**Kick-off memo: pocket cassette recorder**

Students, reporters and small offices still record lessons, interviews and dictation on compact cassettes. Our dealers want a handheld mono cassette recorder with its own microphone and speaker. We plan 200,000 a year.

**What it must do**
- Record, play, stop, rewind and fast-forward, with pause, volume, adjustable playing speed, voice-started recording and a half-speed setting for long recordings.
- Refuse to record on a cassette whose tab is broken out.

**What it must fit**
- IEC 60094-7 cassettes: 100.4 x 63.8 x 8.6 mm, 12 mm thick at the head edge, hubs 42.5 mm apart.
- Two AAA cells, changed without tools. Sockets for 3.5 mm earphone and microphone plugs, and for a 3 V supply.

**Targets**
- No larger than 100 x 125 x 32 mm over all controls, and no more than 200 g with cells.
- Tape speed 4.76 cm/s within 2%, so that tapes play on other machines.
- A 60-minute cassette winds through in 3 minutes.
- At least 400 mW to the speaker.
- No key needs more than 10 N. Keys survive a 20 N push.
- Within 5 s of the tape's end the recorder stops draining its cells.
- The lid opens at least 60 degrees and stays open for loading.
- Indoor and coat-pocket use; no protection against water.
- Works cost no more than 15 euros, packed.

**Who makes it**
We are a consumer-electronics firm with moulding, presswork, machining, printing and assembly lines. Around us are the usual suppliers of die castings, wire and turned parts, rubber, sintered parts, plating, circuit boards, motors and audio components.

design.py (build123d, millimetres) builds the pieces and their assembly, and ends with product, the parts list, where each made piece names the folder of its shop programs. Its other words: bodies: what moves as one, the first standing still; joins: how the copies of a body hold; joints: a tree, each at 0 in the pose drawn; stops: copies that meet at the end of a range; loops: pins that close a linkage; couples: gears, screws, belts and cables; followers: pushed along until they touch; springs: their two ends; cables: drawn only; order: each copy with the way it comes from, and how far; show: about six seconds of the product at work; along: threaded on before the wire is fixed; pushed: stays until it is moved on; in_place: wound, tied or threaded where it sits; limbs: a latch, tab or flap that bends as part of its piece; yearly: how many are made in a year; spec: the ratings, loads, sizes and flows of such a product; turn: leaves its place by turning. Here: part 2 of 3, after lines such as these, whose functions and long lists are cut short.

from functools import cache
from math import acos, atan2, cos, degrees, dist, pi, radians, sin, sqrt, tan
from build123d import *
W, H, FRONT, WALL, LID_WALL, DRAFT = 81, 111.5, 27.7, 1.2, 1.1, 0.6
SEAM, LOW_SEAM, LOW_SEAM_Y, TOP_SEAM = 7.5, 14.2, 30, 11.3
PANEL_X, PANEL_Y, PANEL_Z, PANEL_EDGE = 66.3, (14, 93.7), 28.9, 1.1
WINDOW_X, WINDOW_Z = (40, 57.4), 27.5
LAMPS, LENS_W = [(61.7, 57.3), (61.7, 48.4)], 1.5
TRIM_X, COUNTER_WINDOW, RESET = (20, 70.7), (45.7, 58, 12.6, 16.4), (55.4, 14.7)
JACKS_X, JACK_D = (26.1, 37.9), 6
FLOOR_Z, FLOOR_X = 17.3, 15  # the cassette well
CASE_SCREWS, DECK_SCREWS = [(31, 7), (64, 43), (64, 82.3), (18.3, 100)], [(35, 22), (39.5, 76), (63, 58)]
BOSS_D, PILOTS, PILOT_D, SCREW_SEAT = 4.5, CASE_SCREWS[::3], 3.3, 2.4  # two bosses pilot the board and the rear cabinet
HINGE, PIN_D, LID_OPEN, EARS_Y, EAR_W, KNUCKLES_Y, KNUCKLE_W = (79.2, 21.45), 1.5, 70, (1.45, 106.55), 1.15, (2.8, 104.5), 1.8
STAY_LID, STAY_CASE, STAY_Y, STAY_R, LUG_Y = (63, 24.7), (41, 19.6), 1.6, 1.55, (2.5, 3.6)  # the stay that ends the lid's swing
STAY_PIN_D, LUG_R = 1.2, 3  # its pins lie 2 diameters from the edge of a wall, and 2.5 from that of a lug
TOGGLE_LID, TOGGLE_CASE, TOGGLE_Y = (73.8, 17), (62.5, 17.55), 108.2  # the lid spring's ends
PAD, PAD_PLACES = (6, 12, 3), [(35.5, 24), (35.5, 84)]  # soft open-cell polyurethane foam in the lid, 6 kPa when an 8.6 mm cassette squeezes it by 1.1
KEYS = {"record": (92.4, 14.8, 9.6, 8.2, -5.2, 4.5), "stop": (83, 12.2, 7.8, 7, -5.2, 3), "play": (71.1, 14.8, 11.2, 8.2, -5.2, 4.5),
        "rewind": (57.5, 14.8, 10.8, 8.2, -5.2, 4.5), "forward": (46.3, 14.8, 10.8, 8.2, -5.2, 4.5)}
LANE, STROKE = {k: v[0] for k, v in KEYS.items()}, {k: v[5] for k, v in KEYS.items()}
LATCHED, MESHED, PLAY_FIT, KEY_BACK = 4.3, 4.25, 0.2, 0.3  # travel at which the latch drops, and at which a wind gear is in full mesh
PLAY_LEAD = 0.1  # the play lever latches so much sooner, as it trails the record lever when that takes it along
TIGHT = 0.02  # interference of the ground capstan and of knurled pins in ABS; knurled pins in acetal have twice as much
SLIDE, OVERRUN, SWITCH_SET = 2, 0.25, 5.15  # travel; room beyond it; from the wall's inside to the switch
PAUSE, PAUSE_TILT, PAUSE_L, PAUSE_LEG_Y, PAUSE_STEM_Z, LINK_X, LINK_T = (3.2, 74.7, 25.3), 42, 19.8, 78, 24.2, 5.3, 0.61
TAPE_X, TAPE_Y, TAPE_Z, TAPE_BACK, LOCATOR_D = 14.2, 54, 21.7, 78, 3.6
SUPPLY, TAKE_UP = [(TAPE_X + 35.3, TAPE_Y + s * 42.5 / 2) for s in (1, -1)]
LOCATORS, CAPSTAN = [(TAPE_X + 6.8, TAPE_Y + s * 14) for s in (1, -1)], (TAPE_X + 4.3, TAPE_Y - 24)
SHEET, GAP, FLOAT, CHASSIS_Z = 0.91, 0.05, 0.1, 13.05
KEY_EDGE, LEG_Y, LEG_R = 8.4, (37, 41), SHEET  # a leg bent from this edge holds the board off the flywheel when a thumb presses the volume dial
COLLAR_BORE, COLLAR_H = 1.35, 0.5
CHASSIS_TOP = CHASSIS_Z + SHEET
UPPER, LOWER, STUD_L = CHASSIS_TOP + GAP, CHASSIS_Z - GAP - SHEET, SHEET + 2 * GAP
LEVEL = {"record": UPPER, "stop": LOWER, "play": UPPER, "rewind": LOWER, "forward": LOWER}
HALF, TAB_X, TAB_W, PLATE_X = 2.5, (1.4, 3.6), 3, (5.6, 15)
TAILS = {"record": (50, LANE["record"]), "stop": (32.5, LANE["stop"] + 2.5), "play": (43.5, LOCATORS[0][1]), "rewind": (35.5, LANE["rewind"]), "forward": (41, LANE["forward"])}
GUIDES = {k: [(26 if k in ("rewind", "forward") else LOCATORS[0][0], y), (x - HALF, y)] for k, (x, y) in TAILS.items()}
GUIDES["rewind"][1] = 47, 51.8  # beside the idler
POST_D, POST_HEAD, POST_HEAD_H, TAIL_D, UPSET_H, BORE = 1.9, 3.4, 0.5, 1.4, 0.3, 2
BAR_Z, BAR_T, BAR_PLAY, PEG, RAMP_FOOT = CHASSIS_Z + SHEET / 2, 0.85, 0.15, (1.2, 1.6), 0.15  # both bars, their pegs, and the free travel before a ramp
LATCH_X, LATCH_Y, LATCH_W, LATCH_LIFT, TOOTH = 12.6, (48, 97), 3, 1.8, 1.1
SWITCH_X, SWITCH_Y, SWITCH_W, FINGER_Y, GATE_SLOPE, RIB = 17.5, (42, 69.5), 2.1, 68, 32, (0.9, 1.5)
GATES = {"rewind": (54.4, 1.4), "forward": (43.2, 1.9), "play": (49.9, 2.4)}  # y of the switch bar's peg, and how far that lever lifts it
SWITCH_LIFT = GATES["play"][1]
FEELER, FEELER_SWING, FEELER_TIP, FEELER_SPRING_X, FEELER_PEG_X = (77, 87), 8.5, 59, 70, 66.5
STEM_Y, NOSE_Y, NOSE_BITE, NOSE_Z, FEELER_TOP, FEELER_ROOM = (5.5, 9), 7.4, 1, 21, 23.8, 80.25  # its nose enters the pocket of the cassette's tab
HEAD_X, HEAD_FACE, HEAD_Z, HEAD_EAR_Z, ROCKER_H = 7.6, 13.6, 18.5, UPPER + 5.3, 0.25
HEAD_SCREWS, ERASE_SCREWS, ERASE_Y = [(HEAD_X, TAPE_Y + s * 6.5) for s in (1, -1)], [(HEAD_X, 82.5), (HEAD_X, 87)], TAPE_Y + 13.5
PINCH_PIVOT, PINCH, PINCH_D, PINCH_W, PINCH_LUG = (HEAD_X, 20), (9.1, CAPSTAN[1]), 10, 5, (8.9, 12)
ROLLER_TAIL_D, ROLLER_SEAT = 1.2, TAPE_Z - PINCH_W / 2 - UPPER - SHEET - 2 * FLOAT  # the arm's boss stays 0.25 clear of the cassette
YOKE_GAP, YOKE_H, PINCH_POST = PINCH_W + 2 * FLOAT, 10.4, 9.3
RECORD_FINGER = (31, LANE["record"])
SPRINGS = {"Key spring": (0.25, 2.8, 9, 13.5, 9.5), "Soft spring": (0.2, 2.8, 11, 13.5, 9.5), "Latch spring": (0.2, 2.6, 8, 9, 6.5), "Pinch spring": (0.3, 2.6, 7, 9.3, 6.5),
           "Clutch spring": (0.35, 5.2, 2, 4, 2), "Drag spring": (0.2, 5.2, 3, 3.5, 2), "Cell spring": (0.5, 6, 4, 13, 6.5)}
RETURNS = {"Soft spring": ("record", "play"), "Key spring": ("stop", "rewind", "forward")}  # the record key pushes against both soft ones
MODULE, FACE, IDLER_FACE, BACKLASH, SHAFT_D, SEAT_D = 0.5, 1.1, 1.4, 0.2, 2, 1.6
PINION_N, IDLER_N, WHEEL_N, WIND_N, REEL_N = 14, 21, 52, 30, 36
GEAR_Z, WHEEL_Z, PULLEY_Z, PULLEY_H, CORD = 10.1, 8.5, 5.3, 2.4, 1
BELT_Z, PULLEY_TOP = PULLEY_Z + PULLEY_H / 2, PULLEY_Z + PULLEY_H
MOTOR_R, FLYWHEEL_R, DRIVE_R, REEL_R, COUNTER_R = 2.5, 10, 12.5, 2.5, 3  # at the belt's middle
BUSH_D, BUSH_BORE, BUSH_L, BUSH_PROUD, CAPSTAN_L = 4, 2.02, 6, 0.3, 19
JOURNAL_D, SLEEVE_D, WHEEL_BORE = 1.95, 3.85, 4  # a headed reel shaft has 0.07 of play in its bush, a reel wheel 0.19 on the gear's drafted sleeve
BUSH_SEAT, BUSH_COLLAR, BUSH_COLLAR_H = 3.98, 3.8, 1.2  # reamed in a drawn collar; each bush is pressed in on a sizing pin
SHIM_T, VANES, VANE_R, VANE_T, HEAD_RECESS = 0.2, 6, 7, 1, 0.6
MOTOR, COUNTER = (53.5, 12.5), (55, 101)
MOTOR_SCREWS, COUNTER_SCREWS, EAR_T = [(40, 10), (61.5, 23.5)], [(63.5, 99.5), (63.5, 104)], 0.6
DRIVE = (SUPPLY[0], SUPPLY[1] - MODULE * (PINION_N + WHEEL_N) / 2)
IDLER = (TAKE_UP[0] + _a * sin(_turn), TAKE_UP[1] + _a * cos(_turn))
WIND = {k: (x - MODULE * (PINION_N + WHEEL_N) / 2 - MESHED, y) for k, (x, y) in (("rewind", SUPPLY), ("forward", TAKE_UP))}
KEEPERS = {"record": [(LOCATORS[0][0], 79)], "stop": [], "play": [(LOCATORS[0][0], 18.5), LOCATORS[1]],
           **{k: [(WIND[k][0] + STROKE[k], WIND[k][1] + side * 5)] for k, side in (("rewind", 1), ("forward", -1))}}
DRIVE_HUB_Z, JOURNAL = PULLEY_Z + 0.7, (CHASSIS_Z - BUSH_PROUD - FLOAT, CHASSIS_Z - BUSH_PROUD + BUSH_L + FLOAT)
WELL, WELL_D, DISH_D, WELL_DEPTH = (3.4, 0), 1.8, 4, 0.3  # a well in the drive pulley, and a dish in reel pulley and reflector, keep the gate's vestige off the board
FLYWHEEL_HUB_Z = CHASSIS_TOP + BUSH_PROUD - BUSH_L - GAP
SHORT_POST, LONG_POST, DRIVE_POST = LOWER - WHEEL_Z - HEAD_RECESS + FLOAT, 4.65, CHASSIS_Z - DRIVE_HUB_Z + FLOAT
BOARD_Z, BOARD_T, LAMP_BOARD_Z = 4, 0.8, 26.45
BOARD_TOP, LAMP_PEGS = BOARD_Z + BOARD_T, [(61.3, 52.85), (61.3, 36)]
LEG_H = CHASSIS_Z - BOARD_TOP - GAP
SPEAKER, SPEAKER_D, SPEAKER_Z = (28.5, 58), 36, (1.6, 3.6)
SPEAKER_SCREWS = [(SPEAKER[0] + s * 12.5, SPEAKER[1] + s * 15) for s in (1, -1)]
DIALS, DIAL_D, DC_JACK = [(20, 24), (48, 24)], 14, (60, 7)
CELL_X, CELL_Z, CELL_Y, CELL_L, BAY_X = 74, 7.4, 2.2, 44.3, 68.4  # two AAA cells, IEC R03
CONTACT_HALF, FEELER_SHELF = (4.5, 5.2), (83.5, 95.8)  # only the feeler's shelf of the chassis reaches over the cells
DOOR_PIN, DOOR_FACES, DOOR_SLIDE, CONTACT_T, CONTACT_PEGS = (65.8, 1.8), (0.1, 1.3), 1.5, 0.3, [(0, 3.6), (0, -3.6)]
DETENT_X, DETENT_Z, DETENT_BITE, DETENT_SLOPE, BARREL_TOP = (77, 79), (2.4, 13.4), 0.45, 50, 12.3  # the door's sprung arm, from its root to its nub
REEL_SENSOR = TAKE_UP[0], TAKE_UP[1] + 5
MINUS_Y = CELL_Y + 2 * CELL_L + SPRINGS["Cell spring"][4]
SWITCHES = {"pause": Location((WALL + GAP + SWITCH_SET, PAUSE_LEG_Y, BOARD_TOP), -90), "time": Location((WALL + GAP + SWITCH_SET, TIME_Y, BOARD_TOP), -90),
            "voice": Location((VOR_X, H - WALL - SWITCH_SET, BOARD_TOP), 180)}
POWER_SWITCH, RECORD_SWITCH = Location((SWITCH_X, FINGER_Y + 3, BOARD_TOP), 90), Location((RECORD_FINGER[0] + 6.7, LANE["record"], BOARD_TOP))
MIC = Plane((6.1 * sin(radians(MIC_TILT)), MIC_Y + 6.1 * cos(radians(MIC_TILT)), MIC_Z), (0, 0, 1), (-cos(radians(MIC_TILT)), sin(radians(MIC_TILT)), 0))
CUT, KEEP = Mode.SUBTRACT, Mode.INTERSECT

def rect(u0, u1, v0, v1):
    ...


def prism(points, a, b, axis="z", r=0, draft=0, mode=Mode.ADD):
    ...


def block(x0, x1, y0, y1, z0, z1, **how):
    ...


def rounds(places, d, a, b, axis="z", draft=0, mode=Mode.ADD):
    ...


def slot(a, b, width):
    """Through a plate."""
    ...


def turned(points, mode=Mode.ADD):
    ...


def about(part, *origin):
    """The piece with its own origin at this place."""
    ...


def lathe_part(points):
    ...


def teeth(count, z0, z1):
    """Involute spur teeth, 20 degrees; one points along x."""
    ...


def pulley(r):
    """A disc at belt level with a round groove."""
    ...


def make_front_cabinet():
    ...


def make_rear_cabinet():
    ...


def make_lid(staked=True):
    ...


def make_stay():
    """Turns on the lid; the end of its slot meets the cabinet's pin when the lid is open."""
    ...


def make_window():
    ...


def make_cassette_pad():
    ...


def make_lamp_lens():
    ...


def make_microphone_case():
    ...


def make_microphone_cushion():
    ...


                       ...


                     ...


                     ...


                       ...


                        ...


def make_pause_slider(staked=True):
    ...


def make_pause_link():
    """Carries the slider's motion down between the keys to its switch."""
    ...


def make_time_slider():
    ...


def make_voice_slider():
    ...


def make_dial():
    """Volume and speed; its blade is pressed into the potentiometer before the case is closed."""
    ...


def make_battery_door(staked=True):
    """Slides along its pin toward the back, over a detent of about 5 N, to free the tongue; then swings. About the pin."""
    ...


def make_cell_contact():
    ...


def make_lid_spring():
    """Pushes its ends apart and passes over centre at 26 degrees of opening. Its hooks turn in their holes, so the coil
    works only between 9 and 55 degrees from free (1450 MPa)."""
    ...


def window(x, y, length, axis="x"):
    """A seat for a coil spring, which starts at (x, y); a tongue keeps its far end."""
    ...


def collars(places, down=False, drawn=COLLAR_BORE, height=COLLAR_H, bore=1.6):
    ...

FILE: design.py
def make_chassis(leg=True):
    edge, (y0, y1) = BAY_X - 0.4, FEELER_SHELF
    with BuildPart() as p:
        prism([(2.5, 2.7), (edge, 2.7), (edge, y0), (79.3, y0), (79.3, y1), (edge, y1), (edge, 107), (61, 107), (61, y1), (15.8, y1), (15.8, H - 2.4), (9, H - 2.4),
               (KEY_EDGE, 100), (KEY_EDGE, 34), (2.5, 30)], 0, SHEET, r=1.5)
        if leg:
            root, inner, outer = KEY_EDGE + SHEET, KEY_EDGE - LEG_R, KEY_EDGE - LEG_R - SHEET
            prism([(root, SHEET), (outer, SHEET, LEG_R + SHEET), (outer, -LEG_H), (inner, -LEG_H), (inner, 0, LEG_R), (root, 0)], *LEG_Y, "y")
        rounds([*(q for k in KEYS for q in GUIDES[k] + KEEPERS[k]), DRIVE, FEELER], TAIL_D + 0.05, 0, SHEET, mode=CUT)
        for places, down in (([SUPPLY, TAKE_UP], False), ([CAPSTAN], True)):
            collars(places, down, BUSH_COLLAR, BUSH_COLLAR_H, BUSH_SEAT)
        collars(DECK_SCREWS, down=True)
        collars(MOTOR_SCREWS + COUNTER_SCREWS)
        rounds(CASE_SCREWS[:3], BOSS_D + 0.5, 0, SHEET, mode=CUT)
        for x, width, (start, end), more in ((LATCH_X, LATCH_W, LATCH_Y, SPRINGS["Latch spring"][4]), (SWITCH_X, SWITCH_W, SWITCH_Y, SWITCH_LIFT + 0.2)):
            block(x - (width + BAR_PLAY) / 2, x + (width + BAR_PLAY) / 2, start, end + more, 0, SHEET, r=0.2, mode=CUT)
        for x, y in TAILS.values():
            window(x - 0.2, y, SPRINGS["Key spring"][4] + 0.2)
        window(FEELER_SPRING_X, FEELER[1] + 0.6, SPRINGS["Latch spring"][4] + 0.2, "y")
        block(PINCH_LUG[0] - 1.5, PINCH_LUG[0] + 12.5, PINCH_LUG[1] - 1.7, PINCH_LUG[1] + 1.7, 0, SHEET, r=0.2, mode=CUT)
        for x, y in (*WIND.values(), PINCH_PIVOT, IDLER):
            slot((x, y), (x + STROKE["play"], y), 2.6)
        slot(RECORD_FINGER, (RECORD_FINGER[0] + STROKE["record"], RECORD_FINGER[1]), POST_HEAD + 0.3)
        reach = FEELER[0] - FEELER_PEG_X
        slot((FEELER_PEG_X, FEELER[1]), (FEELER[0] - reach * cos(radians(FEELER_SWING)), FEELER[1] + reach * sin(radians(FEELER_SWING))), 1.3)
    return p.part


def gate(name):
    """A lever's cam slot for its peg on the switch bar, which it moves both ways, each lever to a height of its own.
    A bar that another lever has lifted stands before the slot's mouth, so no two of these levers are in at once."""
    y, lift = GATES[name]
    foot, half, roof, run = SWITCH_X - RAMP_FOOT, PEG[0] / 2 + 0.2, y + PEG[1] + 0.25, lift / tan(radians(GATE_SLOPE))
    end = SWITCH_X - half - STROKE[name]
    prism([(end, y + lift), (foot - run, y + lift), (foot, y), (SWITCH_X + half, y), (SWITCH_X + half, roof + SWITCH_LIFT), (SWITCH_X - half, roof + SWITCH_LIFT),
           (SWITCH_X - half, roof), (SWITCH_X - half - run, roof + lift), (end, roof + lift)], 0, SHEET, r=0.15, mode=CUT)


def make_lever(name):
    """A barbed tab for the key, slots for the studs, and a tongue in the return spring. A ramp of 20 degrees lifts the latch bar,
    which drops behind the tooth; the stop lever's ramp lifts it 0.7 over every tooth."""
    y, (tx, ty), (x0, x1) = LANE[name], TAILS[name], PLATE_X
    foot, shoulder = LATCH_X - RAMP_FOOT, LATCH_X + PEG[0] / 2 - LATCHED + PLAY_LEAD * (name == "play")
    tooth = [(foot - 2.75, LATCH_LIFT), (shoulder - 1, LATCH_LIFT), (shoulder - 2, 0)] if name == "stop" else [(foot - 2.95, TOOTH), (shoulder, TOOTH, 0.15), (shoulder, 0, 0.15)]
    barbs = [(TAB_X[1], HALF), (TAB_X[1], TAB_W / 2, 0), (2.7, TAB_W / 2 - 0.2, 0), (2.6, TAB_W / 2, 0), (2, TAB_W / 2, 0), (TAB_X[0], TAB_W / 2 - 0.3, 0)]
    nose = [(foot, y + HALF), *((u, y + HALF + v, *r) for u, v, *r in tooth), *((u, y + s * v, *r) for s in (1, -1) for u, v, *r in barbs[::s])]
    tail = [(tx, ty - HALF), (tx, ty - 0.6, 0.15), (tx + 2.6, ty - 0.6), (tx + 2.6, ty + 0.6), (tx, ty + 0.6, 0.15), (tx, ty + HALF)]
    before, after, holes, tapped = [], [], [], []
    lug_x, lug_y = KEEPERS["record"][0][0] + HALF, KEEPERS["record"][0][1] - 2.3  # where the record lever's wing meets the play lever
    if name == "stop":  # steps aside, clear of the wind gear
        before, after = [(x1 - 1, y - HALF), (x1 + 1.5, ty - HALF)], [(x1 + 1.5, ty + HALF), (x1 - 1, y + HALF)]
    if name in WIND:  # an arm carries the wind gear, and ends under a stud of its own
        (u, v), (ku, kv), side, low = WIND[name], KEEPERS[name][0], 1 if name == "rewind" else -1, GATES[name][0] - 1.4
        arm = [(u + HALF, y + side * HALF), (u + HALF, kv - side * 2.3), (ku + HALF, kv - side * 2.3), (ku + HALF, kv + side * 2.3), (u - HALF, kv + side * 2.3), (u - HALF, y + HALF if side > 0 else low)]
        before, holes = [(8, y - HALF), (10, low)], [WIND[name]]
    if name == "forward":
        before += arm[::-1]
    if name == "rewind":  # a second arm carries the idler
        (u, v), lane = IDLER, GUIDES[name][1][1]
        before += [(tx - 6, low), (tx - 3, lane - HALF), (u - 3, lane - HALF), (u - 2, v - 2.3), (u + 2.3, v - 2.3, 2), (u + 2.3, lane + HALF, 2), (tx, lane + HALF)]
        tail, after, holes = tail[1:], arm, holes + [IDLER]
    if name == "play":  # it is the head plate too; the record lever takes it along by the lug
        low, (u, v), pin, wide = PINCH_LUG[1], *KEEPERS[name], SWITCH_X + HALF
        before = [(x0, y - HALF), (x0, low - 4), (18.5, low - 4), (18.5, v - HALF), (u + HALF, v - HALF), (u + HALF, v + HALF), (11.8, v + HALF + 1), (11.8, pin[1] - HALF),
                  (u + HALF, pin[1] - HALF), (u + HALF, pin[1] + HALF), (wide, pin[1] + HALF), (wide, ty - HALF)]
        after = [(lug_x + 3, ty + HALF), (lug_x + 3, lug_y + 3), (lug_x + GAP, lug_y + 3), (lug_x + GAP, y + HALF)]
        holes, tapped = [PINCH_PIVOT], HEAD_SCREWS
    if name == "record":  # it carries the erase head; the feeler stands in the way of its prong
        prong = FEELER[1] + 0.1
        before = [(x0, y - HALF), (x0, 80.4), (10, 80.4), (13.8, lug_y), (lug_x, lug_y), (lug_x, lug_y + 5), (x1, lug_y + 7), (x1, y - HALF), (44.5, y - HALF), (44.5, prong - 2.2),
                  (FEELER_TIP, prong - 2.2), (FEELER_TIP, prong, 0.15), (tx, prong)]
        tail, holes, tapped = tail[1:], [RECORD_FINGER], ERASE_SCREWS
    with BuildPart() as p:
        prism(nose + before + tail + after, 0, SHEET, r=0.45)
        for studs, play in ((GUIDES[name], 0.1), (KEEPERS[name], 0.3)):
            for u, v in studs:
                slot((u - STROKE[name] + 0.05, v), (u - 0.05, v), POST_D + play)
        if name in GATES:
            gate(name)
        if holes:
            rounds(holes, TAIL_D + 0.05, 0, SHEET, mode=CUT)
        if tapped:
            collars(tapped)
        if name == "play":  # the pinch spring's seat; the window's end stops the arm
            (u, v), end = PINCH_LUG, PINCH_LUG[0] + 1 + SPRINGS["Pinch spring"][4]
            prism([(u - 1, v - 1.8), (end, v - 1.8), (end, v - 0.7), (end - 4.5, v - 0.7), (end - 4.5, v + 0.7), (end, v + 0.7), (end, v + 1.8), (u - 1, v + 1.8)], 0, SHEET, r=0.2, mode=CUT)
    return about(p.part, 0, y, 0)


def make_record_lever(): return make_lever("record")
def make_stop_lever(): return make_lever("stop")
def make_play_lever(): return make_lever("play")
def make_rewind_lever(): return make_lever("rewind")
def make_forward_lever(): return make_lever("forward")


def peg(name, y, lead, back=0):
    """Stands on a bar and reaches into a lever's level; the corners that ride a ramp are cut away."""
    half, y = PEG[0] / 2, y + 0.02
    prism([(-half, y + lead), (0, y), (half, y), (half, y + PEG[1] - back), (-half, y + PEG[1])], 0, LEVEL[name] - BAR_Z + SHEET * (LEVEL[name] == UPPER))

def make_latch_bar():
    """Lies greased in the chassis, between the upper and lower levers."""
    with BuildPart() as p:
        block(-LATCH_W / 2, LATCH_W / 2, *LATCH_Y, -BAR_T / 2, BAR_T / 2, r=0.3)
        block(-0.7, 0.7, LATCH_Y[1], LATCH_Y[1] + 3.5, -BAR_T / 2, BAR_T / 2)
        for name, y in LANE.items():
            peg(name, y + HALF, 0.3)
    return p.part

def make_switch_bar():
    """Lies greased beside the latch bar. Play, rewind and forward lift it, stop doesn't; its finger closes the power switch."""
    low, drop = BOARD_TOP + 1.3 - BAR_Z, PEG[0] * tan(radians(GATE_SLOPE))
    with BuildPart() as p:
        block(-SWITCH_W / 2, SWITCH_W / 2, *SWITCH_Y, -BAR_T / 2, BAR_T / 2, r=0.3)
        for name, (y, _) in GATES.items():
            peg(name, y, drop / 2, drop)
        block(-0.95, 0.95, FINGER_Y - 1.55, FINGER_Y + 0.05, 0, low, draft=DRAFT)
        block(-RIB[0] / 2, RIB[0] / 2, LANE["rewind"] + HALF + 0.4, FINGER_Y - 1, 0, -BAR_T / 2 - RIB[1], draft=DRAFT)  # stiffens the end that overhangs the rewind lever
        prism([(FINGER_Y - 0.7, low), (FINGER_Y + 0.1, low), (FINGER_Y + 0.1, low + 0.8)], -1, 1, "x", mode=CUT)  # leads past the plunger
    return p.part


def make_feeler():
    """Blocks the record lever by 0.9. Its stem stands behind the cassette and only the nose, ramped both ways, meets it: a tab turns
    the feeler 7.7 degrees, which moves its tip 2.4; where the tab is broken out the nose falls into the pocket."""
    tip, seat, (y0, y1) = FEELER_TIP + 0.1 - FEELER[0], FEELER_SPRING_X - FEELER[0], STEM_Y
    face, nose, z, top = TAPE_BACK + 0.1 - FEELER[0], TAPE_BACK - NOSE_BITE - FEELER[0], NOSE_Z - UPPER, FEELER_TOP - UPPER
    back, lead = face + 0.85, (nose + (top - z - 0.2) * tan(radians(30)), top)
    with BuildPart() as p:
        prism([(tip, -0.8), (-2, -0.8), (-2, -2, 0.5), (back, -2, 1.9), (back, y1), (-0.6, y1), (-2, 0.8), (seat + 0.6, 0.8), (seat + 0.6, 4), (seat - 0.6, 4), (seat - 0.6, 0.8), (tip, 0.8)], 0, SHEET)
        block(tip, -2.2, -0.8, 0.8, SHEET, 2 * SHEET)
        block(-0.6, back, 2, y1, SHEET, 2 * SHEET)
        with BuildPart():
            block(face, back, y0, y1, 2 * SHEET, top, draft=0.5)
            prism([(face + 0.1, z - 1.6), (nose, z), (nose, z + 0.2), lead, (face + 0.5, z - 1.6)], NOSE_Y, y1 - 0.1, "y")
            prism([(nose, z + 0.2), lead, (nose, top)], y0, y1, "y", mode=CUT)
        rounds([(FEELER_PEG_X - FEELER[0], 0)], 1.2, 0, -0.85)
        rounds([(0, 0)], BORE, 0, SHEET, mode=CUT)
    return p.part


def post_profile(length, staked=True, head=None):
    """A tail through the sheet under z = 0, before or after it is upset; a shank; a head."""
    r, upset = TAIL_D / 2, 1
    end = [(upset, -SHEET - UPSET_H), (upset, -SHEET), (r, -SHEET)] if staked else [(r, -SHEET - UPSET_H * (upset / r) ** 2)]
    head = head or [(POST_HEAD / 2, 0), (POST_HEAD / 2, POST_HEAD_H - 0.15), (POST_HEAD / 2 - 0.15, POST_HEAD_H), (0, POST_HEAD_H)]
    return [(0, end[0][1]), *end, (r, 0), (POST_D / 2, 0), (POST_D / 2, length), *((u, length + v) for u, v in head)]


def pin_profile(length, *head, d=PIN_D):
    """Pointed at z = 0."""
    return [(0, 0), (d / 2 - 0.15, 0), (d / 2, 0.3), (d / 2, length), *((r, length + z) for r, z in head or [(0, 0)])]


LOCATOR_TOP = [(LOCATOR_D / 2, 0), (LOCATOR_D / 2, 3), (0.5, 5.3), (0, 5.3)]  # for the cassette's reference holes
ROLLER_PIN = [(0, 0), (0.45, 0), (ROLLER_TAIL_D / 2, 0.3), (ROLLER_TAIL_D / 2, ROLLER_SEAT), (PIN_D / 2, ROLLER_SEAT), (PIN_D / 2, YOKE_H), (0, YOKE_H)]
REEL_SHAFT = [(0, PULLEY_Z), (SEAT_D / 2 - 0.15, PULLEY_Z), (SEAT_D / 2, PULLEY_Z + 0.3), (SEAT_D / 2, JOURNAL[0]), (JOURNAL_D / 2, JOURNAL[0]),
              (JOURNAL_D / 2, JOURNAL[1]), (SEAT_D / 2, JOURNAL[1]), (SEAT_D / 2, 23.5), (SEAT_D / 2 - 0.15, 23.8), (0, 23.8)]
STAY_PIN, LID_PIN, DOOR_PIN_PROFILE = pin_profile(3.4, d=STAY_PIN_D), pin_profile(4.3), pin_profile(BARREL_TOP - 0.4, (1.05, 0), (1.05, 0.5), (0, 0.5))


def make_guide_stud(): return lathe_part(post_profile(STUD_L))
def make_short_post(): return lathe_part(post_profile(SHORT_POST))
def make_long_post(): return lathe_part(post_profile(LONG_POST))
def make_drive_post(): return lathe_part(post_profile(DRIVE_POST))
def make_pinch_post(): return lathe_part(post_profile(PINCH_POST))
def make_locating_pin(): return lathe_part(post_profile(STUD_L, head=LOCATOR_TOP))
def make_roller_pin(): return lathe_part(ROLLER_PIN)
def make_reel_shaft(): return lathe_part(REEL_SHAFT)
def make_stay_pin(): return lathe_part(STAY_PIN)
def make_lid_pin(): return lathe_part(LID_PIN)
def make_door_pin(): return lathe_part(DOOR_PIN_PROFILE)


def pin(d, length):
    c = d / 10
    return lathe_part([(0, 0), (d / 2 - c, 0), (d / 2, c), (d / 2, length - c), (d / 2 - c, length), (0, length)])


def make_capstan(): return pin(SHAFT_D, CAPSTAN_L)


def make_flywheel():
    with BuildPart() as p:
        pulley(FLYWHEEL_R)
        rounds([(0, 0)], BUSH_D, PULLEY_TOP, FLYWHEEL_HUB_Z, draft=2)
        rounds([(0, 0)], SHAFT_D - TIGHT, 0, 20, mode=CUT)
    return p.part


def make_drive_pulley():
    with BuildPart() as p:
        pulley(DRIVE_R)
        turned([(4.2, PULLEY_TOP), (DRIVE_R - 1.6, PULLEY_TOP), (DRIVE_R - 1.7, PULLEY_Z + 1.1), (4.3, PULLEY_Z + 1.1)], mode=CUT)
        rounds([(0, 0)], 8.2, PULLEY_TOP, WHEEL_Z - 0.25)
        teeth(PINION_N, WHEEL_Z - 0.25, WHEEL_Z + FACE + 0.1)
        rounds([(0, 0)], 4.1, WHEEL_Z + FACE, CHASSIS_Z - FLOAT, draft=DRAFT)
        rounds([(0, 0)], BORE, 0, 20, mode=CUT)
        rounds([(0, 0)], POST_HEAD + 0.4, PULLEY_Z, DRIVE_HUB_Z, draft=DRAFT, mode=CUT)
        rounds([WELL], WELL_D, PULLEY_Z, PULLEY_Z + WELL_DEPTH, draft=20, mode=CUT)
    return p.part


def post_bore():
    """For a short post, with its head sunk in the gear."""
    rounds([(0, 0)], BORE, 0, 20, mode=CUT)
    rounds([(0, 0)], POST_HEAD + 0.3, WHEEL_Z, WHEEL_Z + HEAD_RECESS, mode=CUT)


def make_idler():
    with BuildPart() as p:
        teeth(IDLER_N, WHEEL_Z, WHEEL_Z + IDLER_FACE)
        rounds([(0, 0)], 4.6, WHEEL_Z + IDLER_FACE, LOWER - FLOAT, draft=DRAFT)
        post_bore()
    return p.part


def make_wind_gear():
    """Pushed in by its lever, it couples a reel wheel to the reel gear over it, past the felt."""
    with BuildPart() as p:
        teeth(PINION_N, WHEEL_Z, GEAR_Z)
        teeth(WIND_N, GEAR_Z, GEAR_Z + FACE)
        rounds([(0, 0)], 4.1, GEAR_Z + FACE, LOWER - FLOAT)
        post_bore()
    return p.part


SPRING_ROOF = PULLEY_TOP + SPRINGS["Clutch spring"][4] + SHIM_T


def make_reel_wheel():
    """Runs loose on the reel gear's sleeve; the spring in its hub presses it on the felt, through a steel washer."""
    with BuildPart() as p:
        teeth(WHEEL_N, WHEEL_Z, WHEEL_Z + FACE)
        rounds([(0, 0)], 7.4, WHEEL_Z, SPRING_ROOF + 0.85)
        rounds([(0, 0)], 5.6, WHEEL_Z, SPRING_ROOF, mode=CUT)
        rounds([(0, 0)], WHEEL_BORE, 0, 20, mode=CUT)
    return p.part


def make_reel_gear():
    with BuildPart() as p:
        teeth(REEL_N, GEAR_Z, GEAR_Z + FACE)
        rounds([(0, 0)], 9.8, GEAR_Z, SPRING_ROOF + 2)
        rounds([(0, 0)], 7.9, GEAR_Z, SPRING_ROOF + 1.1, mode=CUT)
        rounds([(0, 0)], SLEEVE_D, JOURNAL[0], PULLEY_TOP, draft=DRAFT)
        rounds([(0, 0)], SEAT_D - 2 * TIGHT, 0, 20, mode=CUT)
    return p.part


def make_felt(): return lathe_part(rect(3.9, 7.1, WHEEL_Z + FACE, GEAR_Z))


def reel_seat():
    """Grips a reel shaft's end; the gate lies in the dish round it."""
    rounds([(0, 0)], SEAT_D - 2 * TIGHT, 0, 20, mode=CUT)
    rounds([(0, 0)], DISH_D, PULLEY_Z, PULLEY_Z + WELL_DEPTH, draft=20, mode=CUT)


def make_reel_pulley():
    with BuildPart() as p:
        pulley(REEL_R)
        reel_seat()
    return p.part


def make_reflector():
    """Seats the clutch spring on the take-up shaft. Its white vanes pass over the reel sensor, which sees the black wheel between them."""
    with BuildPart() as p:
        with BuildSketch(Plane.XY.offset(PULLEY_Z)):
            with PolarLocations(0, VANES):
                Polygon((1, 0), (VANE_R, -VANE_R * tan(pi / VANES / 2)), (VANE_R, VANE_R * tan(pi / VANES / 2)), align=None)
        extrude(amount=VANE_T)
        rounds([(0, 0)], 2 * REEL_R + 0.6, PULLEY_Z, PULLEY_TOP)
        reel_seat()
    return p.part


def make_spindle():
    """Three ribs between the six teeth of a cassette hub, which leave 8 mm free. Each ends in a sharp gable, which turns the hub aside."""
    seat, foot = JOURNAL[1], FLOOR_Z - 0.1
    with BuildPart() as rib:
        prism([(-0.6, foot), (0.6, foot), (0.5, 21.8), (0, 23), (-0.5, 21.8)], 2.7, 5, "x")
        rounds([(0, 0)], 9.6, foot, 24, draft=2, mode=KEEP)
    with BuildPart() as p:
        turned([(BUSH_D / 2 + 0.25, FLOOR_Z - 1.1), (5.3, FLOOR_Z - 1.1), (5.3, FLOOR_Z - 0.1), (3.4, FLOOR_Z - 0.1), (3.1, 23), (1.9, 25.4), (SEAT_D / 2 - TIGHT, 25.4), (SEAT_D / 2 - TIGHT, seat), (BUSH_D / 2 + 0.15, seat)])
        with PolarLocations(0, 3):
            add(rib.part)
    return p.part


def make_head_seat():
    """The head rocks on the ridge: its two screws, one against the other, set the azimuth."""
    top = HEAD_Z - ROCKER_H - UPPER - SHEET
    with BuildPart() as p:
        block(-2, 2, -8.8, 8.8, 0, top, r=1, draft=DRAFT)
        prism([(-1.2, top), (1.2, top), (0.5, top + ROCKER_H), (-0.5, top + ROCKER_H)], -1.9, 1.9, "x")
        rounds([(0, y - TAPE_Y) for _, y in HEAD_SCREWS], 2.4, 0, COLLAR_H + 0.2, mode=CUT)
        block(-0.9, 0.9, -4.5, 4.5, 0, top - 1, r=0.5, mode=CUT)
        rounds([(0, y - TAPE_Y) for _, y in HEAD_SCREWS], 1.8, 0, 5, mode=CUT)
    return p.part


def make_pinch_arm():
    """A yoke on a long sleeve; it holds the roller's pin at both ends."""
    (u, v), (a, b) = [(x - PINCH_PIVOT[0], y - PINCH_PIVOT[1]) for x, y in (PINCH, PINCH_LUG)]
    sleeve = PINCH_POST - 2 * FLOAT
    with BuildPart() as p:
        prism([(a - 1.2, b - 1.3), (a + 1, b - 1.3), (a + 1, b + 1.3), (1.5, 0), (-1.5, 0)], 0, 2.1)  # passes under the cassette
        block(a - 1, a + 1, b - 1.2, b + 1.2, 0, -1.6)  # the lug that the spring pushes
        rounds([(0, 0)], 3.9, 0, sleeve, draft=DRAFT)
        prism([(-1.4, 0.5), (1.4, 0.5), (u + 1.4, v), (u - 1.4, v)], 0, YOKE_H, draft=DRAFT)
        rounds([(u, v)], 3.2, 0, YOKE_H, draft=DRAFT)
        block(-3, 4, v - PINCH_D / 2 - 0.3, v + 2, ROLLER_SEAT, ROLLER_SEAT + YOKE_GAP, mode=CUT)
        rounds([(0, 0)], POST_HEAD + 0.6, sleeve, YOKE_H, mode=CUT)
        rounds([(0, 0)], BORE, 0, sleeve, mode=CUT)
        rounds([(u, v)], ROLLER_TAIL_D - 2 * TIGHT, 0, ROLLER_SEAT, mode=CUT)
        rounds([(u, v)], PIN_D - TIGHT, ROLLER_SEAT + YOKE_GAP, YOKE_H, mode=CUT)
    return p.part


def coil_spring(name):
    wire, outer, *_, fitted = SPRINGS[name]
    return lathe_part(rect(outer / 2 - wire, outer / 2, 0, fitted))


def make_key_spring(): return coil_spring("Key spring")
def make_soft_spring(): return coil_spring("Soft spring")
def make_latch_spring(): return coil_spring("Latch spring")
def make_pinch_spring(): return coil_spring("Pinch spring")
def make_clutch_spring(): return coil_spring("Clutch spring")
def make_drag_spring(): return coil_spring("Drag spring")
def make_cell_spring(): return coil_spring("Cell spring")


def make_main_board():
    x0, y1 = WALL + SWITCH_SET, H - WALL - SWITCH_SET
    with BuildPart() as p:
        prism([(x0, 1.8), (63.3, 1.8), (63.3, 5), (BAY_X - 1.5, 5), (BAY_X - 1.5, y1), (x0 + 2.5, y1), (x0, y1 - 4)], 0, BOARD_T, r=1)
        rounds(CASE_SCREWS, 2, 0, BOARD_T, mode=CUT)
        rounds(PILOTS, PILOT_D + 0.1, 0, BOARD_T, mode=CUT)
        rounds([SPEAKER], 18, 0, BOARD_T, mode=CUT)
        rounds([REEL_SENSOR], 3.2, 0, BOARD_T, mode=CUT)
        rounds(SPEAKER_SCREWS, 4, 0, BOARD_T, mode=CUT)
    return p.part


def make_lamp_board():
    with BuildPart() as p:
        block(-2.9, 2.9, -20, 13, 0, BOARD_T, r=1)
        rounds([(0, y - LAMP_PEGS[0][1]) for _, y in LAMP_PEGS], 1.5, 0, BOARD_T, mode=CUT)
    return p.part


# Bought parts

def screw(d, length, tip, head=3.2):
    with BuildPart() as p:
        turned([(0, -length), (d / 2 - tip[0], -length), (d / 2, tip[1] - length), (d / 2, 0), (head / 2, 0), (head / 2, head / 5), (head / 3, head * 0.41), (0, head * 0.41)])
        for a, b in ((0.85, 0.2), (0.2, 0.85)):
            block(-a, a, -b, b, 0.6, 2, mode=CUT)
    return p.part


def belt(*pulleys):
    """Round cord over pulleys (place, radius), listed anticlockwise."""
    pairs = list(zip(pulleys, pulleys[1:] + pulleys[:1]))
    leave = [degrees(atan2(b[1] - a[1], b[0] - a[0]) - acos((ra - rb) / dist(a, b))) for (a, ra), (b, rb) in pairs]
    with BuildPart() as p:
        with BuildLine() as run:
            arcs = [CenterArc(at, r, leave[k - 1], (leave[k] - leave[k - 1]) % 360) for k, (at, r) in enumerate(pulleys)]
            for a, b in zip(arcs, arcs[1:] + arcs[:1]):
                Line(a @ 1, b @ 0)
        path = run.wire()
        with BuildSketch(path ^ 0):
            Circle(CORD / 2)
        sweep(path=path, is_frenet=False)
    return p.part


def make_motor():
    ears = [(x - MOTOR[0], y - MOTOR[1]) for x, y in MOTOR_SCREWS]
    with BuildPart() as p:
        rounds([(0, 0)], 21, CHASSIS_Z, CHASSIS_Z - 3.2)
        for x, y in ears:
            prism([(-y / 4, x / 4), (y / 4, -x / 4), (x + y / 7, y - x / 7), (x - y / 7, y + x / 7)], CHASSIS_Z, CHASSIS_Z - EAR_T)
        rounds(ears, 4, CHASSIS_Z, CHASSIS_Z - EAR_T)
        rounds(ears, 1.8, 0, 20, mode=CUT)
        rounds([(0, 0)], 2.1, 0, CHASSIS_Z - 1, mode=CUT)
    return p.part


def shaft_pulley(r):
    with BuildPart() as p:
        pulley(r)
        rounds([(0, 0)], 2, PULLEY_TOP, CHASSIS_Z - 1.05)
    return p.part


def make_counter():
    x0, x1, z0, z1 = COUNTER_WINDOW
    with BuildPart() as p:
        block(x0 - 2, 60.5, 99.4, H - WALL - 0.3, 9.8, FLOOR_Z - 1.1, r=0.5)
        block(60, 65.7, 97.4, 106, CHASSIS_Z - EAR_T, CHASSIS_Z, r=0.5)
        prism(rect(x0 + 0.2, RESET[0] - 1.8, z0 + 0.2, z1 - 0.6), H, H - 3, "y", mode=CUT)
        for k in range(3):  # number drums
            rounds([(H - WALL - 3.3, (z0 + z1) / 2 - 1.2)], 6, x0 + 0.4 + 2.5 * k, x0 + 2.6 + 2.5 * k, "x")
        rounds(COUNTER_SCREWS, 1.8, 0, 20, mode=CUT)
        rounds([COUNTER], 2.1, 0, CHASSIS_Z - 1, mode=CUT)
        prism(rect(RESET[0] - 1.2, RESET[0] + 1.2, RESET[1] - 1.4, RESET[1] + 1.4), H - 5, H, "y", mode=CUT)
    return about(p.part, *COUNTER, 0)


def make_reset_button():
    with BuildPart() as p:
        prism(rect(-1.15, 1.15, -1.35, 1.35), -3.5, 2, "y", r=0.2)
    return p.part


def tape_face(half):
    return [(-1.2, -half), (HEAD_FACE - HEAD_X, -half, half * 0.9), (HEAD_FACE - HEAD_X, half, half * 0.9), (-1.2, half)]


def make_head():
    with BuildPart() as p:
        prism(tape_face(4), HEAD_Z, 2 * TAPE_Z - HEAD_Z)
        block(-1.9, 1.9, -8.5, 8.5, HEAD_Z, HEAD_EAR_Z, r=1)
        block(1, 6.2, -4.4, -4, HEAD_Z, 2 * TAPE_Z - HEAD_Z)  # guide fork for 3.81 mm tape
        block(4.6, 7, -4.5, -3.9, TAPE_Z - 1.93, TAPE_Z + 1.93, mode=CUT)
        rounds([(0, y - TAPE_Y) for _, y in HEAD_SCREWS], 1.8, 0, 30, mode=CUT)
    return p.part


def make_erase_head():
    holes = [(0, y - ERASE_Y) for _, y in ERASE_SCREWS]
    with BuildPart() as p:
        prism(tape_face(2.1), HEAD_Z, 2 * TAPE_Z - HEAD_Z)
        block(-1.2, 1.9, -2.1, holes[0][1], 16.5, HEAD_EAR_Z)
        block(-1.9, 1.9, holes[0][1] - 2, holes[1][1] + 2, UPPER + SHEET, HEAD_EAR_Z)
        rounds(holes, 2.4, UPPER + SHEET, UPPER + SHEET + COLLAR_H + 0.2, mode=CUT)
        rounds(holes, 1.8, 0, 30, mode=CUT)
    return p.part


def make_speaker():
    r, (z0, z1) = SPEAKER_D / 2, SPEAKER_Z
    return lathe_part([(0, z0 + 0.4), (5, z0 + 1.2), (r - 2, z0 + 0.3), (r - 2, z0), (r, z0), (r, z1), (7.5, z1), (7.5, z0 + 3.4), (0, z0 + 3.4)])


def make_jack():
    """For a 3.5 mm plug."""
    axis = TOP_SEAM - BOARD_TOP
    with BuildPart() as p:
        block(-4, 4, -14, -WALL - 0.3, 3, axis + 3.3)
        block(-4, 4, -14, -6.5, 0, 3)
        rounds([(0, axis)], JACK_D, -2, 0.8, "y")
        rounds([(0, axis)], 3.6, -13.5, 1, "y", mode=CUT)
    return p.part


def make_dc_socket():
    """For a 2.35 x 0.7 mm plug."""
    axis = DC_JACK[1] - BOARD_TOP
    with BuildPart() as p:
        block(-2.5, 2.5, 0, 7.5, 0, 4.4)
        rounds([(0, axis)], 2.7, 0, 6.5, "y", mode=CUT)
        rounds([(0, axis)], 0.7, 1, 6.5, "y")
    return p.part

def make_slide_switch():
    with BuildPart() as p:
        block(SLIDE / 2 - 3.5, SLIDE / 2 + 3.5, 0, 2.8, 0, 1.7)
        block(-0.65, SLIDE + 0.65, 0, 1.5, 0.25, 1.45, mode=CUT)
        block(-1.5, SLIDE + 1.5, 0.5, 1.5, 0.25, 1.45, mode=CUT)
    return p.part


def make_switch_lever():
    with BuildPart() as p:
        block(-0.65, 0.65, -1.45, 1.45, 0.3, 1.4)
        block(-1.45, 1.45, 0.55, 1.45, 0.3, 1.4)
    return p.part


def box_part(*size):
    with BuildPart() as p:
        block(*size)
    return p.part


def push_switch(length, width, height, axis):
    with BuildPart() as p:
        block(0, length, -width / 2, width / 2, 0, height)
        block(0, 4.6, -0.85, 0.85, axis - 0.85, axis + 0.85, mode=CUT)
    return p.part

def make_potentiometer():
    with BuildPart() as p:
        block(-5, 5, -5, 5, 0, -1.2, r=1.5)
        rounds([(0, 0)], 6.1, -0.2, -1.2, mode=CUT)
    return p.part


def make_potentiometer_rotor():
    with BuildPart() as p:
        rounds([(0, 0)], 6, -0.22, -1.2)
        block(-1.55, 1.55, -0.55, 0.55, 0, -1.2, mode=CUT)
    return p.part


def make_cell():
    return lathe_part([(0, 0), (4.75, 0), (5.15, 0.5), (5.15, 42.6), (4.75, 43.1), (1.85, 43.1), (1.85, CELL_L), (0, CELL_L)])


# Assembly

UPRIGHT = Rot(90, 0, 0)
ALONG_X, ALONG_Y, OVER = Rot(0, 90, 0), Rot(-90, 0, 0), Rot(180, 0, 0)


def at(place, z=0, turn=0):
    return UPRIGHT * Location((*place, z), turn)


def mesh(a, count_a, turn_a, b, count_b):
    """How far gear b is turned so that it meshes with gear a."""
    way = degrees(atan2(b[1] - a[1], b[0] - a[0]))
    return way + 180 + (180 - (turn_a - way) * count_a) / count_b


IDLER_TURN = mesh(DRIVE, PINION_N, 0, IDLER, IDLER_N)
REELS = {"rewind": SUPPLY, "forward": TAKE_UP}
WHEEL_TURN = {"rewind": mesh(DRIVE, PINION_N, 0, SUPPLY, WHEEL_N), "forward": mesh(IDLER, IDLER_N, IDLER_TURN, TAKE_UP, WHEEL_N)}
WIND_TURN = {k: mesh(REELS[k], WHEEL_N, WHEEL_TURN[k], WIND[k], PINION_N) for k in REELS}
REEL_TURN = {k: mesh(WIND[k], WIND_N, WIND_TURN[k], REELS[k], REEL_N) for k in REELS}
SPRING_Z = {k: (z + CHASSIS_TOP) / 2 for k, z in LEVEL.items()}
STAY = Plane((STAY_LID[0], STAY_Y, STAY_LID[1]), (STAY_CASE[0] - STAY_LID[0], 0, STAY_CASE[1] - STAY_LID[1]), (0, 1, 0))
TOGGLE = Plane(((TOGGLE_LID[0] + TOGGLE_CASE[0]) / 2, TOGGLE_Y, (TOGGLE_LID[1] + TOGGLE_CASE[1]) / 2), (TOGGLE_CASE[0] - TOGGLE_LID[0], 0, TOGGLE_CASE[1] - TOGGLE_LID[1]), (0, 1, 0))

if __name__ == "__main__":
    stud, latch_spring, contact, bush = make_guide_stud(), make_latch_spring(), make_cell_contact(), lathe_part(rect(BUSH_BORE / 2, BUSH_D / 2, 0, BUSH_L))
    short_screw, long_screw = screw(1.6, 2.5, (0.2, 0.2)), screw(1.6, 5, (0.2, 0.2))
    copies = lambda piece, places: [place * piece for place in places]
    keys = {k: at((0, LANE[k]), LEVEL[k]) for k in KEYS}
    switches = [UPRIGHT * s for s in SWITCHES.values()]
    assembly = Compound(children=[
        UPRIGHT * make_front_cabinet(),  # Front cabinet-1
        UPRIGHT * make_rear_cabinet(),  # Rear cabinet-1
        UPRIGHT * make_lid(),  # Lid-1
        at((sum(WINDOW_X) / 2, sum(PANEL_Y) / 2), WINDOW_Z) * make_window(),  # Window-1
        *copies(make_lamp_lens(), [at(q, PANEL_Z - LID_WALL) for q in LAMPS]),  # Lamp lens
        at(LAMP_PEGS[0], LAMP_BOARD_Z) * make_lamp_board(),  # Lamp board-1
        *copies(make_cassette_pad(), [at(q, PANEL_Z - LID_WALL - PAD[2]) for q in PAD_PLACES]),  # Cassette pad
        *copies(make_lid_pin(), [at((HINGE[0], KNUCKLES_Y[0] + KNUCKLE_W), HINGE[1]) * ALONG_Y * OVER, at((HINGE[0], KNUCKLES_Y[1]), HINGE[1]) * ALONG_Y]),  # Lid pin
        UPRIGHT * STAY.location * make_stay(),  # Stay-1
        *copies(make_stay_pin(), [at((x, LUG_Y[1]), z) * ALONG_Y * OVER for x, z in (STAY_LID, STAY_CASE)]),  # Stay pin
        UPRIGHT * TOGGLE.location * make_lid_spring(),  # Lid spring-1
        UPRIGHT * MIC.location * make_microphone_case(),  # Microphone case-1
        UPRIGHT * MIC.location * make_microphone_cushion(),  # Microphone cushion-1
        UPRIGHT * MIC.location * lathe_part(rect(0, 2, -1, 0.5)),  # Microphone-1
        keys["record"] * make_record_key(),  # Record key-1
        keys["stop"] * make_stop_key(),  # Stop key-1
        keys["play"] * make_play_key(),  # Play key-1
        keys["rewind"] * make_rewind_key(),  # Rewind key-1
        keys["forward"] * make_forward_key(),  # Forward key-1
        at(PAUSE[:2], PAUSE[2]) * make_pause_slider(),  # Pause slider-1
        at((LINK_X, PAUSE_LEG_Y), BOARD_TOP) * Plane.YZ.location * make_pause_link(),  # Pause link-1
        switches[1] * make_time_slider(),  # Time slider-1
        switches[2] * make_voice_slider(),  # Voice slider-1
        *copies(make_dial(), map(at, DIALS)),  # Dial
        at(DOOR_PIN) * make_battery_door(),  # Battery door-1
        at(DOOR_PIN, 0.5) * make_door_pin(),  # Door pin-1
        at((CELL_X, CELL_Y - 0.9), CELL_Z) * ALONG_Y * contact,  # Cell contact-1
        at((CELL_X, MINUS_Y + CONTACT_T), CELL_Z) * ALONG_Y * OVER * contact,  # Cell contact-2
        at((CELL_X, MINUS_Y), CELL_Z) * ALONG_Y * OVER * make_cell_spring(),  # Cell spring-1
        *copies(make_cell(), [at((CELL_X, CELL_Y + k * CELL_L), CELL_Z) * ALONG_Y * OVER for k in (1, 2)]),  # Cell
        at((0, 0), CHASSIS_Z) * make_chassis(),  # Chassis-1
        keys["record"] * make_record_lever(),  # Record lever-1
        keys["stop"] * make_stop_lever(),  # Stop lever-1
        keys["play"] * make_play_lever(),  # Play lever-1
        keys["rewind"] * make_rewind_lever(),  # Rewind lever-1
        keys["forward"] * make_forward_lever(),  # Forward lever-1
        *copies(make_soft_spring(), [at(TAILS[k], SPRING_Z[k]) * ALONG_X for k in RETURNS["Soft spring"]]),  # Soft spring
        *copies(make_key_spring(), [at(TAILS[k], SPRING_Z[k]) * ALONG_X for k in RETURNS["Key spring"]]),  # Key spring
        *copies(stud, [at(q, CHASSIS_TOP) for q in (*GUIDES["record"], GUIDES["play"][1], FEELER, KEEPERS["record"][0], KEEPERS["play"][0])]),  # Guide stud
        *copies(stud, [at(q, CHASSIS_Z) * OVER for k in ("stop", "rewind", "forward") for q in GUIDES[k] + KEEPERS[k]]),  # Guide stud
        *copies(make_locating_pin(), [at(q, CHASSIS_TOP) for q in LOCATORS]),  # Locating pin
        at((LATCH_X, 0), BAR_Z) * make_latch_bar(),  # Latch bar-1
        at((SWITCH_X, 0), BAR_Z) * make_switch_bar(),  # Switch bar-1
        at((LATCH_X, LATCH_Y[1]), BAR_Z) * ALONG_Y * latch_spring,  # Latch spring-1
        at(FEELER, UPPER) * make_feeler(),  # Feeler-1
        at((FEELER_SPRING_X, FEELER[1] + 0.8), SPRING_Z["record"]) * ALONG_Y * latch_spring,  # Latch spring-2
        *copies(make_short_post(), [at(q, LOWER) * OVER for q in (*WIND.values(), IDLER)]),  # Short post
        at(PINCH_PIVOT, UPPER + SHEET) * make_pinch_post(),  # Pinch post-1
        at(DRIVE, CHASSIS_Z) * OVER * make_drive_post(),  # Drive post-1
        at(RECORD_FINGER, UPPER) * OVER * make_long_post(),  # Long post-1
        *copies(bush, [*(at(q, CHASSIS_Z - BUSH_PROUD) for q in REELS.values()), at(CAPSTAN, CHASSIS_TOP + BUSH_PROUD) * OVER]),  # Bush
        at(CAPSTAN, PULLEY_Z) * make_capstan(),  # Capstan-1
        at(CAPSTAN) * make_flywheel(),  # Flywheel-1
        at(CAPSTAN, CHASSIS_TOP + BUSH_PROUD + GAP) * lathe_part(rect(0.97, 1.9, 0, 0.5)),  # Capstan washer-1
        at(DRIVE) * make_drive_pulley(),  # Drive pulley-1
        at(IDLER, 0, IDLER_TURN) * make_idler(),  # Idler-1
        *copies(make_wind_gear(), [at(WIND[k], 0, WIND_TURN[k]) for k in REELS]),  # Wind gear
        *copies(make_reel_wheel(), [at(REELS[k], 0, WHEEL_TURN[k]) for k in REELS]),  # Reel wheel
        *copies(make_reel_gear(), [at(REELS[k], 0, REEL_TURN[k]) for k in REELS]),  # Reel gear
        *copies(make_felt(), map(at, REELS.values())),  # Felt
        at(SUPPLY) * make_reel_pulley(),  # Reel pulley-1
        at(TAKE_UP) * make_reflector(),  # Reflector-1
        *copies(lathe_part(rect(2, 2.7, -SHIM_T, 0)), [at(q, SPRING_ROOF) for q in REELS.values()]),  # Thrust washer
        *copies(make_spindle(), map(at, REELS.values())),  # Spindle
        *copies(make_reel_shaft(), map(at, REELS.values())),  # Reel shaft
        at(SUPPLY, PULLEY_TOP) * make_drag_spring(),  # Drag spring-1
        at(TAKE_UP, PULLEY_TOP) * make_clutch_spring(),  # Clutch spring-1
        at(PINCH_PIVOT, UPPER + SHEET + FLOAT) * make_pinch_arm(),  # Pinch arm-1
        at(PINCH, UPPER + SHEET + FLOAT) * make_roller_pin(),  # Roller pin-1
        at(PINCH, TAPE_Z) * lathe_part(rect(0.8, PINCH_D / 2, -PINCH_W / 2, PINCH_W / 2)),  # Pinch roller-1
        at((PINCH_LUG[0] + 1, PINCH_LUG[1]), UPPER + SHEET / 2) * ALONG_X * make_pinch_spring(),  # Pinch spring-1
        at((HEAD_X, TAPE_Y), UPPER + SHEET) * make_head_seat(),  # Head seat-1
        at((HEAD_X, TAPE_Y)) * make_head(),  # Head-1
        at((HEAD_X, ERASE_Y)) * make_erase_head(),  # Erase head-1
        *copies(long_screw, [at(q, HEAD_EAR_Z) for q in HEAD_SCREWS + ERASE_SCREWS]),  # Head screw
        at(MOTOR) * make_motor(),  # Motor-1
        at(MOTOR) * shaft_pulley(MOTOR_R),  # Motor pulley-1
        at((0, 0), BELT_Z) * belt((MOTOR, MOTOR_R), (DRIVE, DRIVE_R), (CAPSTAN, FLYWHEEL_R)),  # Capstan belt-1
        at(COUNTER) * make_counter(),  # Counter-1
        at(COUNTER) * shaft_pulley(COUNTER_R),  # Counter pulley-1
        at((RESET[0], H), RESET[1]) * make_reset_button(),  # Reset button-1
        at((0, 0), BELT_Z) * belt((SUPPLY, REEL_R), (COUNTER, COUNTER_R)),  # Counter belt-1
        *copies(short_screw, [at(q, CHASSIS_TOP + 1) for q in DECK_SCREWS] + [at(q, CHASSIS_Z - EAR_T) * OVER for q in MOTOR_SCREWS + COUNTER_SCREWS]),  # Deck screw
        at((0, 0), BOARD_Z) * make_main_board(),  # Main board-1
        *copies(make_jack(), [at((x, H), BOARD_TOP) for x in JACKS_X]),  # Jack
        at((DC_JACK[0], 1.8), BOARD_TOP) * make_dc_socket(),  # DC socket-1
        *copies(make_slide_switch(), switches),  # Slide switch
        *copies(make_switch_lever(), switches),  # Switch lever
        UPRIGHT * POWER_SWITCH * push_switch(5.5, 5, 4, 2.5),  # Power switch-1
        UPRIGHT * POWER_SWITCH * box_part(-3, 1.5, -0.8, 0.8, 1.7, 3.3),  # Power plunger-1
        UPRIGHT * RECORD_SWITCH * push_switch(10, 6, 7.2, 5.8),  # Record switch-1
        UPRIGHT * RECORD_SWITCH * box_part(-3.85, 1.5, -0.8, 0.8, 5, 6.6),  # Record plunger-1
        *copies(make_potentiometer(), [at(q, BOARD_Z) for q in DIALS]),  # Potentiometer
        *copies(make_potentiometer_rotor(), [at(q, BOARD_Z) for q in DIALS]),  # Potentiometer rotor
        at(SPEAKER) * make_speaker(),  # Speaker-1
        *copies(lathe_part(rect(0.85, 2, 0, 0.3)), [at(q, SPEAKER_Z[1]) for q in SPEAKER_SCREWS]),  # Speaker washer
        *copies(screw(1.4, 3, (0.55, 1.1), 2.7), [at(q, SPEAKER_Z[1] + 0.3) for q in SPEAKER_SCREWS]),  # Speaker screw
        *copies(screw(1.7, 6.5, (0.7, 1.3)), [at(q, SCREW_SEAT) * OVER for q in CASE_SCREWS]),  # Case screw
    ])


def spot(place, z=0):
    return [place[0], -z, place[1]]


RIGHT, LEFT, UP, DOWN, FORE, BACK = [1, 0, 0], [-1, 0, 0], [0, 0, 1], [0, 0, -1], [0, -1, 0], [0, 1, 0]


def named(piece, *numbers):
    return [f"{piece}-{k}" for k in numbers]


def made(material, finish, *names, **more):
    return {n: {"folder": n.lower().replace(" ", "_"), "material": material, "finish": finish, **more} for n in names}


def bought(name, material, finish, grams, **more):
    return {n: {"bought": name, "material": material, "finish": finish, "grams": g, **more} for n, g in grams.items()}


def hinge(name, place, z, on="frame", axis=FORE, **more):
    return {"name": name, "type": "hinge", "on": on, "moves": name, "at": spot(place, z), "axis": axis, **more}


def slide(name, place, z, axis, travel, **more):
    return {"name": name, "type": "slide", "on": "frame", "moves": name, "at": spot(place, z), "axis": axis, "range": [0, travel], **more}


def spring(copy, body, place, z, way, other="frame"):
    """A coil spring that starts on the body at this place."""
    fitted = SPRINGS[copy[:-2]][4]
    return {"copy": copy, "from": [body, spot(place, z)], "to": [other, [a + fitted * b for a, b in zip(spot(place, z), way)]]}


def lead(colour, *points, d=0.7):
    return {"d": d, "finish": colour + " plastic", "through": [[body, spot((x, y), z)] for body, x, y, z in points]}


def put(way, *copies, travel=30):
    return {"put": [c if c[-1].isdigit() or c[0] == "@" else c + "-1" for c in copies], "from": way, "travel": travel}


def reel(k, *more):
    return [f"{n}-{k}" for n in ("Spindle", "Reel shaft", "Reel gear", "Felt", "Thrust washer")] + [n + "-1" for n in more]


LEVERS = {k: k.capitalize() + " lever-1" for k in KEYS}
MOTOR_TURN = 360 * DRIVE_R / MOTOR_R  # one turn of the drive pulley
M16 = lambda places, shift=0, low=0: [{"male": False, "d": 1.6, "pitch": 0.35, "from": [x, y + shift, low], "to": [x, y + shift, low + SHEET + COLLAR_H]} for x, y in places]
CATCH_BEND, DETENT_BEND = 4.5, 2.7  # degrees

product = {
    "name": "Handheld cassette recorder",
    "yearly": 200000,
    "pieces": {
        **made("ABS", "#c9ccd1 plastic", "Front cabinet", "Rear cabinet", "Microphone case", "Record key", "Stop key", "Play key", "Rewind key", "Forward key",
               "Time slider", "Voice slider", "Dial"),
        **made("ABS", "#c9ccd1 plastic", "Lid", "Battery door", "Pause slider", set=True),
        **made("acrylic", "clear", "Window", "Lamp lens"),

        **made("acetal (POM)", "white plastic", "Latch bar", "Switch bar", "Feeler", "Drive pulley", "Idler", "Wind gear", "Reel gear", "Reel pulley", "Reflector", "Head seat", "Pinch arm"),
        **made("acetal (POM)", "black plastic", "Spindle", "Reel wheel"),
        **made("rubber EPDM", "black rubber", "Microphone cushion"),
        **made("felt", "grey", "Felt"),
        **made("foam", "black rubber", "Cassette pad"),
        **made("galvanised steel DX51D", "zinc steel", "Stop lever", "Rewind lever", "Forward lever", "Pause link", "Stay"),
        **made("galvanised steel DX51D", "zinc steel", "Chassis", threads=M16(DECK_SCREWS, low=-COLLAR_H) + M16(MOTOR_SCREWS + COUNTER_SCREWS)),
